Subject: Children's folding deck chair, 3,000 a year

Hello,

We run garden and seaside shops, and parents keep asking for a proper deck chair in a child's size. We'd like a folding deck chair with a cloth seat, something soft behind the head, and a little seaside decoration at the front edge. We expect to sell 3,000 a year, in several cloths.

The cloth should be at least 280 mm wide. The front edge of the seat should be no more than 320 mm off the ground, so that small legs reach down. We want three recline positions, with the child's head at least 70 mm higher in the steepest than in the lowest. Older brothers and parents will sit in it too, so it must carry 75 kg. It must not tip over with someone lying back in it on a lawn that slopes 10 degrees.

Folded, it has to fit our shelf bays and a small car boot: at most 1,000 mm long, 500 mm wide and 110 mm thick, cushion included. A parent carries it along with everything else, so please keep it under 4 kg.

It will live outdoors in summer, with rain, sun, sand and salt air. The cloth must come off for washing without tools, and go back on the same way.

We can pay 30 euros a chair at the works door. It will be made by a joinery shop with a small sewing room. They do no metalwork, so any metal has to be a stock item, and they have nobody to hem long edges.

Could you send us a design with your reasons?

Kind regards,
Buying department

The designer's answer:

## What the sitter does to the chair

The brief asks for 75 kg, or 736 N. I size for this as a static load. People also drop into deck chairs, and only a test can cover that.

Three cases matter:

- **Lying back, lowest setting.** The cloth leaves the front at 14° below level and climbs to the head at 53°. Its horizontal pulls must cancel and its vertical pulls must add up to 736 N. That gives about 490 N at the front and 780 N at the head.
- **Lying back, steepest setting.** I take the weight 170 mm behind the main pivot. The feet are 588 mm apart, the front pair 189 mm ahead of the pivot. The rear feet carry 736 × (170 + 189) / 588 ≈ 450 N, or 225 N each.
- **Perched on the front edge.** Nearly all the weight goes to the front feet, up to about 350 N each.

## Two crossed frames and a prop

| Question | Option | Result |
|---|---|---|
| How the frames fold | One lies on the other | Adds a 34 mm rail to the 93 mm pack: 127 mm, over the limit |
| | **One nests inside the other** | 93 mm with the pillow |
| What holds the recline | Ratchet at the main pivot | 225 N × 399 mm = 90 Nm a side; at the 17 mm radius that a 34 mm rail allows, 5.3 kN on a tooth |
| | **Prop dropped into notches** | About 430 N an arm, with no latch to buy |
| How the cloth is held | Tacked or stapled | Does not come off for washing |
| | Clamped under a screwed batten | Needs a tool |
| | **Rod in a pocket, behind a slot** | Comes off by hand |

The seat frame is innermost, the back frame goes round it and the prop goes outside both. The frames are 361, 405 and 449 mm wide. Bolt heads bring the total to 455 mm, inside the 500 mm limit.

## The triangle that sets the recline

The back rail is 900 mm long, with the main pivot 280 mm from its foot. The prop pivots 346 mm above that. The prop bar sits 318 mm down the arms and drops into notches 210, 282 and 354 mm behind the main pivot. The back then stands at about 44°, 40° or 36° to the floor. From lowest to steepest the pillow rises about 84 mm.

The prop load is greatest in the steepest notch: 225 N × 399 mm / 207 mm ≈ 430 N an arm. It pushes 15° to 31° rearward of square to the rail. A half-round notch has walls that rise square to the rail, so weight seats the bar.

Each notch has a 13 mm radius for a 24 mm bar and leaves 21 mm of rail. At the steepest notch the foot bends the rail with 225 N × 210 mm = 47 Nm. The section modulus is 20 × 21² / 6 = 1,470 mm³, so the stress is 32 MPa. Sound acacia breaks at roughly 90 MPa.

Heavier rails would cost too much weight. The six rails and arms total 3.86 m. At 45 × 25 mm they would add 1.7 litres of wood, about 1.2 kg, and take the chair past 4 kg. I keep 34 × 20 mm.

## Holding the cloth without a fastener

At each end of the sling two 24 mm bars stand 34 mm apart, which leaves a 10 mm slot. The empty pocket goes through flat, and a 24 mm dowel slides into it behind. The dowel cannot come back through, so the pull wedges it against both bars. It then lies between the rails, which cover about 10 mm of its ends and stop it sliding out. To wash the cloth, the user pulls the pocket back 11 mm or more and slides the dowel out sideways.

The inner head bar is the hardest-worked bar. If the cloth doubled straight back over it, it would carry 2 × 780 = 1,560 N across 310 mm of its 365 mm span. That is 82 Nm, or 60 MPa in a 24 mm bar. A 20 mm bar would reach 104 MPa and fail.

The cloth must also let the frames close. Flat, the two inner bars are 550 + 135 = 685 mm apart, and the sling has 704 mm between them. The spare 19 mm is 2.4% of the 780 mm from dowel to dowel, so the canvas must be pre-shrunk.

## Pivots that survive damp wood

A bolt tightened on wood binds when the wood swells. Here a stock M6 sleeve nut, 8 mm in diameter and 40 mm long, passes through both rails. The bolt pulls a washer tight against the end of the sleeve, and the frames turn on its smooth barrel. The rails keep 0.5 mm of play under that washer and 0.4 mm at the nylon washer between them. The metal is stainless, because acacia and salt air attack zinc.

## What 30 euros decides

One 34 × 20 mm section makes all six rails and arms. One 24 mm rod makes seven bars and two dowels. The sling uses canvas woven 310 mm wide, so its sides are selvedges and nobody hems them. At about 1 m a chair that is some 3 km a year.

| Pieces | Material | Process | What it asks of the shape |
|---|---|---|---|
| Back rails, seat rails, prop arms | Acacia, oiled | Routed from planed strip | Round mortises; notch radius larger than the cutter; left and right seat rails |
| Bars | Acacia, oiled | Rod cut to length, tenons turned | One diameter; shoulders set the frame width |
| Dowels | Acacia | Rod cut to length | Same rod as the bars |
| Sling | Polyester canvas, 1 mm | Cut to length, pockets sewn with a 25 mm lap | Straight cuts only |
| Valance | Polyester canvas | Cut flat, edge bound, sewn into the front pocket seam | Curves that a binding can follow |
| Pillow panels | Polyester canvas | Die-cut, sewn, turned, stuffed | 10 mm seam allowance |
| Pillow flap | Woven tape, 100 mm | Cut to length | No side hems |

Bought parts are the M6 × 16 bolts, sleeve nuts, steel and nylon washers, bias binding and loose polyester filling.

## From glue press to dowels

1. Glue three bars into one seat rail and press on the other rail. Make the back frame the same way, and the prop with its one bar.
2. Nest the seat frame in the back frame with nylon washers between. Push the sleeve nuts through from inside and bolt from outside.
3. Fit the prop to the back frame in the same way.
4. Sew the sling, valance, flap and pillow on the bench.
5. Push each pocket through its slot and slide in its dowel.

## Check against the brief

| Target | Verdict |
|---|---|
| 3,000 a year | Suits routing and stock parts; no moulds. Several cloths need no new patterns, but each must be woven 310 mm wide; the mill's smallest order is still to be asked |
| Cloth at least 280 mm wide | Met: 310 mm |
| Soft behind the head, seaside front edge | Met: a pillow with 34 mm of filling, and a valance with three bound scallops |
| Front edge at most 320 mm high | Met: 284 mm at the front bar and 298 mm at the rail tips, steepest setting |
| Three positions, head 70 mm higher | Met: about 84 mm |
| Carries 75 kg | Not yet: the head bar holds a static load at 60 MPa, but 90 / 60 = 1.5 is too thin a margin for a seat; to be tested |
| No tipping on 10° | By calculation, with the weight 400 mm up, it tips sideways at about 24°; to be tested |
| Folded 1,000 × 500 × 110 mm | Met: 900 × 455 × 93 mm with the prop swung over the head onto the front of the frame; about 109 mm thick with it on the rear, which leaves nothing for tolerances, so it must not go there; 982 mm long with it laid past the head |
| Under 4 kg | Met as drawn: 4.0 litres of wood at 0.7 kg/l is 2.8 kg, about 3.1 kg complete; I would state 3.5 kg to cover dense timber. The thicker and longer bars below add 0.4 litres, about 0.3 kg: 3.8 kg before pins and spacers, too near 4 kg to call met. The timber's density must be capped and a finished chair weighed |
| Outdoor use | Oiled acacia, polyester and stainless; to be tested |
| Cloth off without tools | Met with the 10 mm slot; at 4 mm, the doubled pocket and the pillow flap, 3 mm thick together, are to be tried between damp bars |
| Metal from stock, no long hems | Met: M6 bolts, washers and sleeve nuts are bought ready to fit, and the 310 mm canvas has selvedges |
| 30 euros | Not costed; served by the shared sections, selvedges and lack of a latch; the second rod, pins and longer sleeve nuts below add to it. Materials and labour must be priced before release |

Weak spots, and what must change:

- The notches have no keeper. The bar must be set in by hand, because it can perch on the 46 mm flats between them. The flats must slope down rearward, so that the bar slides into the next notch; how steeply is to be tried with wet, sandy wood.
- The rails cross like shears while the chair folds, so an adult should fold it. The gaps between rails must grow from 2 to 12 mm to spare a child's fingers: 455 + 4 × 10 = 495 mm still fits, with longer bars and sleeve nuts, and nylon spacers in place of the thin washers.
- The 10 mm slot is open beside the sling and can take a child's finger. The paired bars must grow to 30 mm, from a second rod, at the same spacing, which leaves 34 − 30 = 4 mm for the cloth. The rails then cover less of the dowels' ends, whose hold is to be tested, and the folded chair is about 100 mm thick, but 112 mm and over the limit with the prop on the rear, so the prop must not be folded there.
- Someone perched on the front bar and facing downhill can tip the chair. In the steepest setting that bar is only 36 mm behind the front feet. Both front bars must move back until the front one is more than 284 × tan 10° = 50 mm behind the feet; this shortens the seat, and is to be tested.
- The head bars hold the rated load at rest, but probably not a proof load several times higher. At 30 mm, on the wider frame, they see 90 Nm / 2,650 mm³ = 34 MPa; a proof load must confirm it.
- The tenons are short and unpinned, so the frames depend on good glue joints. Each needs a stock stainless pin through rail and tenon.
- No hard stop marks the flat position.

The model that follows still lacks these changes. All of them hold up its release; only the missing flat stop can stay.

design.py (build123d, millimetres) builds the pieces and their assembly, and ends with product, the parts list, where each made piece names the folder of its shop programs. Its other words: bodies: what moves as one, the first standing still; joins: how the copies of a body hold; joints: a tree, each at 0 in the pose drawn; after: joints that move first; holds_by: the pair that keeps a setting, or hand, or load; lifted: off the floor for this move; stops: copies that meet at the end of a range; order: each copy with the way it comes from, and how far; show: about six seconds of the product at work; along: threaded on before the wire is fixed; prop: only held or worked on; slings: cloth or cord fast to two bodies; seat: steadied by a rider; in_place: wound, tied or threaded where it sits; carries: the load of its use; yearly: how many are made in a year; spec: the ratings, loads, sizes and flows of such a product.

FILE: design.py
"""Child's folding deck chair: three nested acacia frames, and a canvas sling with pillow and valance."""

from math import acos, asin, atan2, copysign, degrees, hypot, sqrt

from build123d import *


# Rails and arms share one moulded section. Places along a rail count from its pivot.
RAIL_W, RAIL_T, EDGE_R, END_R = 34, 20, 2, 14
BACK_FOOT, BACK_HEAD, PROP_PIVOT = -280, 620, 346
SEAT_FRONT, SEAT_REAR = -205, 455
ARM_TOP, ARM_END, PROP_REACH = -16, 356, 318
NOTCH_R, NOTCH_PITCH, LAST_NOTCH, NOTCH_COUNT = 13, 72, 354, 3
NOTCHES = [LAST_NOTCH - k * NOTCH_PITCH for k in range(NOTCH_COUNT)]

# Bars are round, with tenons in blind mortises and waterproof glue. The cloth passes through the slot between a pair.
BAR_D, BAR_INSET, SLOT, END_CHAMFER = 24, 36, 10, 1
TENON_D, TENON_L, MORTISE_D, MORTISE_DEPTH = 16.9, 15.5, 17, 16
BAR_PITCH = BAR_D + SLOT
FOOT_BAR, TOP_BAR, FRONT_BAR, REAR_BAR = BACK_FOOT + BAR_INSET, BACK_HEAD - BAR_INSET, SEAT_FRONT + BAR_INSET, SEAT_REAR - BAR_INSET
HEAD_BAR, KNEE_BAR = TOP_BAR - BAR_PITCH, FRONT_BAR + BAR_PITCH
BACK_BARS, SEAT_BARS = [FOOT_BAR, HEAD_BAR, TOP_BAR], [FRONT_BAR, KNEE_BAR, REAR_BAR]

# Pivots: an M6 sleeve nut runs from inside through both rails and a nylon washer, and the frames swing on its smooth barrel.
# An ISO 7380 bolt draws a sunk ISO 7089 washer tight against the barrel's end, so the rails keep their play.
BOLT_D, BOLT_HEAD_D, BOLT_HEAD_H, KEY, KEY_DEPTH = 6, 10.5, 3.3, 4, 2.5
NUT_HEAD_D, NUT_HEAD_H, RECESS_D = 12, 1.5, 12.5
BOLT_L, NUT_D, NUT_L, NUT_THREAD, NUT_HOLE, RUNNING_HOLE = 16, 8, 40, 18, 8.2, 8.5
WASHER_D, WASHER_BORE, HEAD_WASHER_D, HEAD_WASHER_BORE, WASHER_T = 16, 8.4, 12, 6.4, 1.6
RAIL_GAP, END_PLAY = 2, 0.5
WASHER_RECESS = 2 * RAIL_T + RAIL_GAP + END_PLAY - NUT_L

# Clear width of each frame, between the shoulders of its bars.
BACK_SPAN = 365
SEAT_SPAN, PROP_SPAN = BACK_SPAN - 2 * (RAIL_T + RAIL_GAP), BACK_SPAN + 2 * (RAIL_T + RAIL_GAP)

# The cloth is pre-shrunk polyester deck-chair canvas. Stitches are left off
CLOTH, SLING_W = 1, 310  # it is woven to this width, so the sling's sides are selvedges in place of hems
SEAM, SEAM_LAP, SEAM_GAP = 10, 25, 0.1  # allowance of a plain seam, and lap of a pocket's with its two rows
SAG_AT, SAG_R = (80, 250), 233  # the hollow's centre, behind and above the main pivot; it leaves the folded sling 19 to spare
DOWEL_D, DOWEL_L = 24, 318
VALANCE_W, VALANCE_R, TRIM_W, TRIM_T = 300, 2, 7, 0.5  # the trim is a tape folded round the cut edge
SCALLOPS, SCALLOP_TIP, SCALLOP_ROOT, SCALLOP_R, CUSP_R = 3, 102, 78, 48, 25

# Pillow: the filling's half height and half thickness at each distance from its middle.
PAD_ROWS = [(0, 53, 16), (45, 53, 16), (78, 52.5, 15), (96, 52, 12.5), (106, 51, 8.5), (110, 50, 3)]
PAD_WAIST = [2 * (half + CLOTH - SEAM) for half in (PAD_ROWS[-1][0], PAD_ROWS[0][1])]  # between the seam's turned-in edges
PILLOW_DROP, PILLOW_TILT = 20, -17  # its middle below the head bar, and its slant to the back rails
FLAP_W = 100  # woven tape


def corner(a, b, opposite):
    return degrees(acos((a * a + b * b - opposite * opposite) / (2 * a * b)))


def setting(notch):
    """The angles from seat frame to back frame, and from back frame to prop, with the prop bar thrust home in this notch."""
    base, strut = hypot(notch, RAIL_W / 2), PROP_REACH - (NOTCH_R - BAR_D / 2)
    return corner(PROP_PIVOT, base, strut) + degrees(atan2(RAIL_W / 2, notch)), corner(PROP_PIVOT, strut, base) - 180


def spot(frame, along, out=0):
    return (frame * Pos(0, along, out)).position


def course(rounds, first, last):
    """Cloth led past rounds (centre, radius: positive where it turns left), with its first and last run cut to these lengths.
    Gives the place where it starts, and the steps (run, turn, radius)."""
    runs, headings = [], []
    for (a, ra), (b, rb) in zip(rounds, rounds[1:]):
        reach = b - a
        headings.append(degrees(atan2(reach.Z, reach.Y) - asin((rb - ra) / reach.length)))
        runs.append(sqrt(reach.length**2 - (rb - ra) ** 2))
    turns = [((b - a) % copysign(360, r), abs(r)) for a, b, (_, r) in zip(headings, headings[1:], rounds[1:])]
    start = Pos(rounds[1][0]) * Rot(X=headings[0]) * Pos(0, -first, -rounds[1][1])
    return start, [(run, *turn) for run, turn in zip([first, *runs[1:-1], last], [*turns, (0, 0)])]


def pocket(over, dowel):
    """The rounds of one end of the sling: over a bar, round the dowel, and back over the bar."""
    return [(over, ON_BAR), (dowel, -ON_DOWEL), (over, -ON_BAR - LAYER)]


# The prop bar lies in the last notch, which fixes the triangle; all four feet stand on the floor.
SPREAD, PROP_ANGLE = setting(LAST_NOTCH)
FRONT_HEEL = Vector(0, BACK_FOOT + END_R, END_R - RAIL_W / 2)
STANCE = Vector(0, SEAT_REAR - END_R, END_R - RAIL_W / 2).rotate(Axis.X, -SPREAD) - FRONT_HEEL
BACK_ANGLE = -degrees(atan2(STANCE.Z, STANCE.Y))
PIVOT = Pos(0, 0, END_R - FRONT_HEEL.rotate(Axis.X, BACK_ANGLE).Z)
BACK, SEAT = PIVOT * Rot(X=BACK_ANGLE), PIVOT * Rot(X=BACK_ANGLE - SPREAD)
PROP = BACK * Pos(0, PROP_PIVOT) * Rot(X=PROP_ANGLE)

# Each end of the sling is sewn back under itself into a roomy pocket, which passes over a bar and through the slot.
# The dowel slips freely into it. The pull wedges it against both bars, where the rails keep it from sliding out.
LAYER, ON_BAR, ON_DOWEL = CLOTH + SEAM_GAP, (BAR_D + CLOTH) / 2, (DOWEL_D + CLOTH) / 2
WEDGED = -sqrt((ON_BAR + ON_DOWEL + 2 * SEAM_GAP) ** 2 - (BAR_PITCH / 2) ** 2)
KNEE, FRONT_DOWEL = spot(SEAT, KNEE_BAR), spot(SEAT, KNEE_BAR - BAR_PITCH / 2, WEDGED)
HEAD, HEAD_DOWEL = spot(BACK, HEAD_BAR), spot(BACK, HEAD_BAR + BAR_PITCH / 2, WEDGED)
SAG = spot(PIVOT, *SAG_AT)
SLING, SLING_STEPS = course([(SAG, -SAG_R - LAYER), *pocket(KNEE, FRONT_DOWEL), (SAG, SAG_R),
                             *pocket(HEAD, HEAD_DOWEL)[::-1], (SAG, -SAG_R - LAYER)], SEAM_LAP, SEAM_LAP)

# The valance is caught in the front pocket's seam, and hangs plumb behind the knee bar. SKIRT is where it begins to hang.
VALANCE, VALANCE_TURN = SLING * Pos(0, 0, CLOTH), 270 - SLING.orientation.X
VALANCE_STEPS = [(SEAM, VALANCE_TURN, VALANCE_R)]
SKIRT = Pos(0, SEAM, VALANCE_R) * Rot(X=VALANCE_TURN) * Pos(0, 0, -VALANCE_R)

# The pillow hangs on a flap, which is sewn to the head pocket, comes over the head bar and is sewn to the rear panel.
ON_FLAP, CROWN = ON_BAR + LAYER + CLOTH, PAD_ROWS[0][2] + 2.5 * CLOTH
PILLOW = BACK * Pos(0, HEAD_BAR) * Rot(X=PILLOW_TILT) * Pos(0, -PILLOW_DROP, ON_FLAP + CROWN)
FLAP, FLAP_STEPS = course([(HEAD_DOWEL, ON_DOWEL + CLOTH), (HEAD, ON_FLAP), (spot(PILLOW, 0, -CROWN), 0)], SEAM, PILLOW_DROP + SEAM)


def rail(start, end, mortises, bolts=(), nuts=(), notches=()):
    """Lies along Y from its pivot, with the inner face on z = 0 and the outer face below."""
    with BuildPart() as part:
        with BuildSketch(), Locations((0, (start + end) / 2)):
            RectangleRounded(RAIL_W, end - start, END_R)
        extrude(amount=-RAIL_T)
        fillet(part.faces().filter_by(Plane.XY).edges(), EDGE_R)
        with Locations([(0, y) for y in mortises]):
            Hole(MORTISE_D / 2, MORTISE_DEPTH)
        for y in bolts:
            with Locations(Pos(0, y, -RAIL_T) * Rot(X=180)):
                CounterBoreHole(RUNNING_HOLE / 2, RECESS_D / 2, WASHER_RECESS)
        for y in nuts:
            with Locations((0, y)):
                CounterBoreHole(NUT_HOLE / 2, RECESS_D / 2, NUT_HEAD_H)
        for centre in notches:
            with Locations(centre):
                Hole(NOTCH_R)
    return part.part


def make_back_rail():
    return rail(BACK_FOOT, BACK_HEAD, BACK_BARS, bolts=[0], nuts=[PROP_PIVOT])


def make_right_seat_rail():
    return rail(SEAT_FRONT, SEAT_REAR, SEAT_BARS, nuts=[0], notches=[(RAIL_W / 2, y) for y in NOTCHES])


def make_left_seat_rail():
    return mirror(make_right_seat_rail(), about=Plane.YZ)


def make_prop_arm():
    return rail(ARM_TOP, ARM_END, [PROP_REACH], bolts=[0])


def bar(span):
    with BuildPart() as part:
        Cylinder(BAR_D / 2, span)
        Cylinder(TENON_D / 2, span + 2 * TENON_L)
        rims = part.edges().filter_by(GeomType.CIRCLE).sort_by(Axis.Z)
        chamfer([rims[0], rims[-1]], END_CHAMFER)
    return part.part


def make_back_bar():
    return bar(BACK_SPAN)


def make_seat_bar():
    return bar(SEAT_SPAN)


def make_prop_bar():
    return bar(PROP_SPAN)


def make_dowel():
    with BuildPart() as dowel:
        Cylinder(DOWEL_D / 2, DOWEL_L)
        chamfer(dowel.edges().filter_by(GeomType.CIRCLE), END_CHAMFER)
    return dowel.part


def band(steps, width):
    """Canvas that starts at the origin along Y and follows the steps."""
    with BuildPart() as part:
        with BuildSketch(Plane.YZ):
            with BuildLine():
                ends = []
                for side in (-CLOTH / 2, CLOTH / 2):
                    at, way = Vector(0, side), Vector(1, 0)
                    for run, turn, radius in steps:
                        edge = Line(at, at + way * run)
                        if turn:
                            edge = JernArc(edge @ 1, way, radius - side * copysign(1, turn), turn)
                        at, way = edge @ 1, edge % 1
                    ends.append(at)
                Line((0, -CLOTH / 2), (0, CLOTH / 2))
                Line(*ends)
            make_face()
        extrude(amount=width / 2, both=True)
    return part.part


def make_sling():
    return band(SLING_STEPS, SLING_W)


def make_pillow_flap():
    return band(FLAP_STEPS, FLAP_W)


def scallops(header=0):
    """The valance laid flat: even scallops toward +Y, and a plain header before them."""
    zigzag = [(VALANCE_W / 2 * (1 - k / SCALLOPS), SCALLOP_TIP if k % 2 else SCALLOP_ROOT) for k in range(2 * SCALLOPS + 1)]
    with BuildSketch() as flat:
        Polygon((-VALANCE_W / 2, -header), (VALANCE_W / 2, -header), *zigzag, align=None)
        fillet(flat.vertices().group_by(Axis.Y)[1].sort_by(Axis.X)[1:-1], CUSP_R)
        levels = flat.vertices().group_by(Axis.Y)
        fillet([*levels[1], *levels[-1]], SCALLOP_R)
    return flat.sketch


def make_valance():
    header, skirt = band(VALANCE_STEPS, VALANCE_W), scallops()
    with BuildPart() as valance:
        with BuildSketch(SKIRT):
            add(skirt)
        extrude(amount=CLOTH / 2, both=True)
        add(header)
    return valance.part


def make_valance_trim():
    skirt = scallops(2 * TRIM_W)
    with BuildPart() as trim:
        with BuildSketch():
            offset(skirt, TRIM_T)
            offset(skirt, -TRIM_W, mode=Mode.SUBTRACT)
        extrude(amount=CLOTH / 2 + TRIM_T, both=True)
        extrude(skirt, amount=CLOTH / 2, both=True, mode=Mode.SUBTRACT)
        split(bisect_by=Plane.ZX)
    return trim.part


def cushion(grow=0, sections=20):
    """The dome of one half of the pillow, which stands on the seam's allowance, grown by the thickness of a cover."""
    crown = Edge.make_spline([(-x, y, z) for x, y, z in PAD_ROWS[:0:-1]] + PAD_ROWS)
    with BuildPart() as half:
        for k in range(sections + 1):
            at, way = crown @ (k / sections), crown % (k / sections)
            with BuildSketch(Plane.YZ.offset(at.X - grow * way.Z)):
                with BuildLine():
                    arc = EllipticalCenterArc((0, CLOTH), at.Y + grow, at.Z + grow * way.X, arc_size=180)
                    Line(arc @ 1, arc @ 0)
                make_face()
        loft()
    return half.part


def filling():
    """The room in one panel: under its dome, and between its turned-in edges."""
    with BuildPart() as half:
        add(cushion())
        with BuildSketch():
            Rectangle(*PAD_WAIST)
        extrude(amount=CLOTH)
    return half.part


def make_pillow_pad():
    with BuildPart() as pad:
        add(filling())
        mirror(about=Plane.XY)
    return pad.part


def make_pillow_panel():  # a flat rectangle with its allowance turned in all round, as the filling swells it; no puckers
    with BuildPart() as panel:
        add(cushion(CLOTH))
        extrude(panel.faces().sort_by(Axis.Z)[0], amount=CLOTH)
        add(filling(), mode=Mode.SUBTRACT)
    return panel.part


def make_bolt():
    with BuildPart() as bolt:
        with BuildSketch(Plane.XZ):
            with BuildLine():
                rim = Polyline((0.6 * KEY, BOLT_HEAD_H), (0, BOLT_HEAD_H), (0, -BOLT_L), (BOLT_D / 2, -BOLT_L),
                               (BOLT_D / 2, 0), (BOLT_HEAD_D / 2, 0), (BOLT_HEAD_D / 2, 0.5))
                RadiusArc(rim @ 0, rim @ 1, BOLT_D)
            make_face()
        revolve(axis=Axis.Z)
        with BuildSketch(Plane.XY.offset(BOLT_HEAD_H)):
            RegularPolygon(KEY / 2, 6, major_radius=False)
        extrude(amount=-KEY_DEPTH, mode=Mode.SUBTRACT)
    return bolt.part


def make_sleeve_nut():
    with BuildPart() as nut:
        for d, length in ((NUT_HEAD_D, NUT_HEAD_H), (NUT_D, NUT_L)):
            Cylinder(d / 2, length, align=(Align.CENTER, Align.CENTER, Align.MAX))
        with Locations(Plane.YX.offset(NUT_L)):
            Hole(BOLT_D / 2, NUT_THREAD)
        with BuildSketch():
            RegularPolygon(KEY / 2, 6, major_radius=False)
        extrude(amount=-KEY_DEPTH, mode=Mode.SUBTRACT)
    return nut.part


def ring(d, bore):
    with BuildPart() as washer:
        with BuildSketch():
            Circle(d / 2)
            Circle(bore / 2, mode=Mode.SUBTRACT)
        extrude(amount=WASHER_T)
    return washer.part


def make_washer():
    return ring(WASHER_D, WASHER_BORE)


def make_head_washer():
    return ring(HEAD_WASHER_D, HEAD_WASHER_BORE)


def sides(frame, span, along=0):
    """The inner faces of a frame's right and left rail, with Z toward the middle of the chair."""
    return [frame * Pos(s * span / 2, along) * Rot(Y=-s * 90) for s in (1, -1)]


def copies(name, *numbers):
    return [f"{name}-{n}" for n in numbers]


def toward(frame, along, out):
    return list(spot(frame, along, out) - frame.position)


def frame_steps(left, bars, right):
    return [{"put": [left]}, {"put": bars, "from": [1, 0, 0], "travel": 30}, {"put": [right], "from": [1, 0, 0], "travel": 30}]


def pivot_steps(right, left):
    steps = [{"put": copies("Washer", right, left), "from": [0, 0, 1], "travel": 60}]
    for n, out in ((right, 1), (left, -1)):
        steps += [{"put": copies("Sleeve nut", n), "from": [-out, 0, 0], "travel": 45},
                  *[{"put": copies(name, n), "from": [out, 0, 0], "travel": 25} for name in ("Head washer", "Pivot bolt")]]
    return steps


ACROSS = Rot(Y=90)
NUTS = sides(SEAT, SEAT_SPAN) + sides(BACK, BACK_SPAN, PROP_PIVOT)
BARREL_ENDS = [place * Rot(X=180) * Pos(0, 0, NUT_L) for place in NUTS]
PIVOT_PARTS = ["Sleeve nut", "Washer", "Head washer", "Pivot bolt"]
FRAMES = {  # left rail, bars, right rail
    "seat": ("Left seat rail-1", copies("Seat bar", 1, 2, 3), "Right seat rail-1"),
    "back": ("Back rail-2", copies("Back bar", 1, 2, 3), "Back rail-1"),
    "prop": ("Prop arm-2", ["Prop bar-1"], "Prop arm-1"),
}

# A bar that meets the next frame's rails ends the swing. Closed by SPREAD, the frames nest flat.
# The notches are open and have no keeper: weight alone holds the prop bar in, and the rails cross like shears while they move.
BAR_ON_RAIL = (RAIL_W + BAR_D) / 2
FOLD_OPEN = 180 - SPREAD - degrees(asin(BAR_ON_RAIL / -FOOT_BAR))
PROP_SWING = [side * (180 - degrees(asin(BAR_ON_RAIL / PROP_REACH))) - PROP_ANGLE for side in (-1, 1)]
UPRIGHT_FOLD, UPRIGHT_PROP = setting(NOTCHES[-1])[0] - SPREAD, setting(NOTCHES[-1])[1] - PROP_ANGLE
LIFT = 5  # the back is raised so many degrees to free the prop bar

WOOD, CANVAS = {"material": "acacia", "finish": "#d9a273 acacia"}, {"material": "fabric", "finish": "#f0dcdb fabric"}
STAINLESS = "stainless steel 304"
SITTER = {"newtons": 736, "way": [0, 0, -1], "at": list(SAG - Vector(0, 0, SAG_R))}  # 75 kg in the hollow of the sling

product = {
    "name": "Child's folding deck chair",
    "yearly": 3000,
    "pieces": {
        "Back rail": {"folder": "back_rail", **WOOD},
        "Right seat rail": {"folder": "right_seat_rail", **WOOD},
        "Left seat rail": {"folder": "left_seat_rail", **WOOD},
        "Prop arm": {"folder": "prop_arm", **WOOD},
        "Back bar": {"folder": "back_bar", **WOOD},
        "Seat bar": {"folder": "seat_bar", **WOOD},
        "Prop bar": {"folder": "prop_bar", **WOOD},
        "Dowel": {"folder": "dowel", "material": "acacia", "finish": "#dfc7a8 acacia"},
        "Sling": {"folder": "sling", **CANVAS},
        "Valance": {"folder": "valance", **CANVAS},
        "Valance trim": {"bought": "polyester bias binding 15 mm, from the roll", "material": "fabric", "finish": "white fabric"},
        "Pillow panel": {"folder": "pillow_panel", **CANVAS},
        "Pillow flap": {"folder": "pillow_flap", **CANVAS},
        "Pillow pad": {"bought": "loose polyester fibre filling", "material": "fabric", "finish": "white fabric", "grams": 25},
        "Pivot bolt": {"bought": f"ISO7380 M{BOLT_D}x{BOLT_L}", "material": STAINLESS, "finish": "brass"},  # A2-70, brass coloured
        "Head washer": {"bought": f"ISO7089 M{BOLT_D}", "material": STAINLESS, "finish": "brass"},
        "Washer": {"bought": f"NYLON M{NUT_D}"},
        "Sleeve nut": {"bought": f"flat head sleeve nut M{BOLT_D} x {NUT_L}, stainless, with thread-locking patch",
                       "material": STAINLESS, "finish": "stainless steel", "grams": 12,
                       "threads": [{"male": False, "d": BOLT_D, "pitch": 1, "from": [0, 0, -NUT_L], "to": [0, 0, NUT_THREAD - NUT_L]}]},
    },
    "bodies": {
        "seat": ["Left seat rail-1", "Right seat rail-1", *copies("Seat bar", 1, 2, 3), *[c for name in PIVOT_PARTS for c in copies(name, 1, 2)],
                 "Dowel-1", "Valance-1", "Valance trim-1"],
        # The sling belongs to both frames; as they nest it is drawn nearly straight and lies over the rear bar
        "back": [*copies("Back rail", 1, 2), *copies("Back bar", 1, 2, 3), *[c for name in PIVOT_PARTS for c in copies(name, 3, 4)],
                 "Sling-1", "Dowel-2", "Pillow pad-1", *copies("Pillow panel", 1, 2), "Pillow flap-1"],
        "prop": [*copies("Prop arm", 1, 2), "Prop bar-1"],
    },
    "joins": [
        *[[one, side, "glue"] for left, bars, right in FRAMES.values() for one in bars for side in (left, right)],
        # The dowels lie loose in their pockets. They are too thick for the slots, and so the sling needs no join to the frames.
        ["Dowel-1", "Sling-1", "rests"], ["Dowel-2", "Sling-1", "rests"],
        ["Valance-1", "Sling-1", "sew"], ["Valance trim-1", "Valance-1", "sew"],
        ["Pillow panel-1", "Pillow panel-2", "sew"], ["Pillow flap-1", "Pillow panel-2", "sew"], ["Pillow flap-1", "Sling-1", "sew"],
    ],
    "joints": [
        # The prop need only be swung clear for closing, and the chair lifted only to fold it
        # Nothing hard stops the frames when flat: the sling over the rear bar does, some 9 degrees further on
        {"name": "fold", "type": "hinge", "on": "seat", "moves": "back", "at": list(PIVOT.position), "axis": [1, 0, 0],
         "range": [-SPREAD, FOLD_OPEN], "after": {"prop": -PROP_ANGLE}, "lifted": True, "holds_by": ["Prop bar-1", "Right seat rail-1"]},
        # Raising the back by LIFT frees the prop; only its last degrees need the frames square or flat
        {"name": "prop", "type": "hinge", "on": "back", "moves": "prop", "at": list(PROP.position), "axis": [1, 0, 0],
         "range": PROP_SWING, "after": {"fold": 90 - SPREAD}, "holds_by": ["Prop bar-1", "Left seat rail-1"]},
    ],
    "stops": [
        {"joint": "fold", "at": FOLD_OPEN, "between": ["Back bar-1", "Right seat rail-1"]},
        *[{"joint": "prop", "at": end, "between": ["Prop bar-1", "Back rail-1"]} for end in PROP_SWING],
    ],
    "slings": [["Sling-1", "seat", "back"]],

    "order": [
        *frame_steps(*FRAMES["seat"]),
        {"group": "back frame", "steps": frame_steps(*FRAMES["back"])},
        {"put": ["@back frame"], "from": toward(SEAT, -1, 0), "travel": 500},
        *pivot_steps(1, 2),
        {"group": "prop frame", "steps": frame_steps(*FRAMES["prop"])},
        {"put": ["@prop frame"], "path": [toward(SEAT, 0, 30), [0, 400, 0]]},
        *pivot_steps(3, 4),
        # All sewing is done on the bench, the pillow's cover inside out; then the empty pockets are pushed through the slots
        {"group": "canvas", "steps": [
            {"put": ["Sling-1"]},
            {"put": ["Valance-1"], "from": [0, 0, -1], "travel": 40},
            {"put": ["Valance trim-1"], "from": toward(VALANCE * SKIRT, 1, 0), "travel": 80},
            {"put": ["Pillow flap-1"], "from": toward(BACK, 1, 1), "travel": 40},
            *[{"put": [copy], "from": toward(PILLOW, 0, 1), "travel": 40} for copy in ("Pillow panel-2", "Pillow pad-1", "Pillow panel-1")]]},
        {"put": ["@canvas"], "in_place": "threaded"},
        {"put": copies("Dowel", 1, 2), "along": "Sling-1"},  # each pocket is first pulled out clear of the rails
    ],
    "show": [
        {"move": {"fold": LIFT}, "seconds": 0.4},
        {"move": {"fold": UPRIGHT_FOLD + LIFT, "prop": UPRIGHT_PROP}, "seconds": 0.8},
        {"move": {"fold": UPRIGHT_FOLD}, "seconds": 0.5},
        {"move": {"fold": UPRIGHT_FOLD + LIFT}, "seconds": 0.5},
        {"move": {"prop": -PROP_ANGLE}, "seconds": 1},
        {"move": {"fold": -SPREAD}, "seconds": 1.2},
        {"move": {"fold": LIFT}, "seconds": 1},
        {"move": {"prop": 0}, "seconds": 0.8},
        {"move": {"fold": 0}, "seconds": 0.4},
    ],
    "carries": [{"on": ["Sling-1"], **SITTER}],
    "spec": {"grams": 3500, "loads": [{"on": "Sling-1", **SITTER}]},
}

if __name__ == "__main__":
    back_rail, prop_arm, back_bar, seat_bar = make_back_rail(), make_prop_arm(), make_back_bar(), make_seat_bar()
    nut, washer, head_washer, bolt = make_sleeve_nut(), make_washer(), make_head_washer(), make_bolt()
    dowel, panel = make_dowel(), make_pillow_panel()
    assembly = Compound(children=[
        sides(SEAT, SEAT_SPAN)[0] * make_right_seat_rail(),  # Right seat rail-1
        sides(SEAT, SEAT_SPAN)[1] * make_left_seat_rail(),  # Left seat rail-1
        *[SEAT * Pos(0, y) * ACROSS * seat_bar for y in SEAT_BARS],  # Seat bar
        *[place * back_rail for place in sides(BACK, BACK_SPAN)],  # Back rail
        *[BACK * Pos(0, y) * ACROSS * back_bar for y in BACK_BARS],  # Back bar
        *[place * prop_arm for place in sides(PROP, PROP_SPAN)],  # Prop arm
        PROP * Pos(0, PROP_REACH) * ACROSS * make_prop_bar(),  # Prop bar-1
        *[place * nut for place in NUTS],  # Sleeve nut
        *[place * Pos(0, 0, -RAIL_T - WASHER_T) * washer for place in NUTS],  # Washer
        *[place * head_washer for place in BARREL_ENDS],  # Head washer
        *[place * Pos(0, 0, WASHER_T) * bolt for place in BARREL_ENDS],  # Pivot bolt
        SLING * make_sling(),  # Sling-1
        *[Pos(centre) * ACROSS * dowel for centre in (FRONT_DOWEL, HEAD_DOWEL)],  # Dowel
        VALANCE * make_valance(),  # Valance-1
        VALANCE * SKIRT * make_valance_trim(),  # Valance trim-1
        PILLOW * make_pillow_pad(),  # Pillow pad-1
        *[PILLOW * Rot(Y=turn) * panel for turn in (0, 180)],  # Pillow panel
        FLAP * make_pillow_flap(),  # Pillow flap-1
    ])
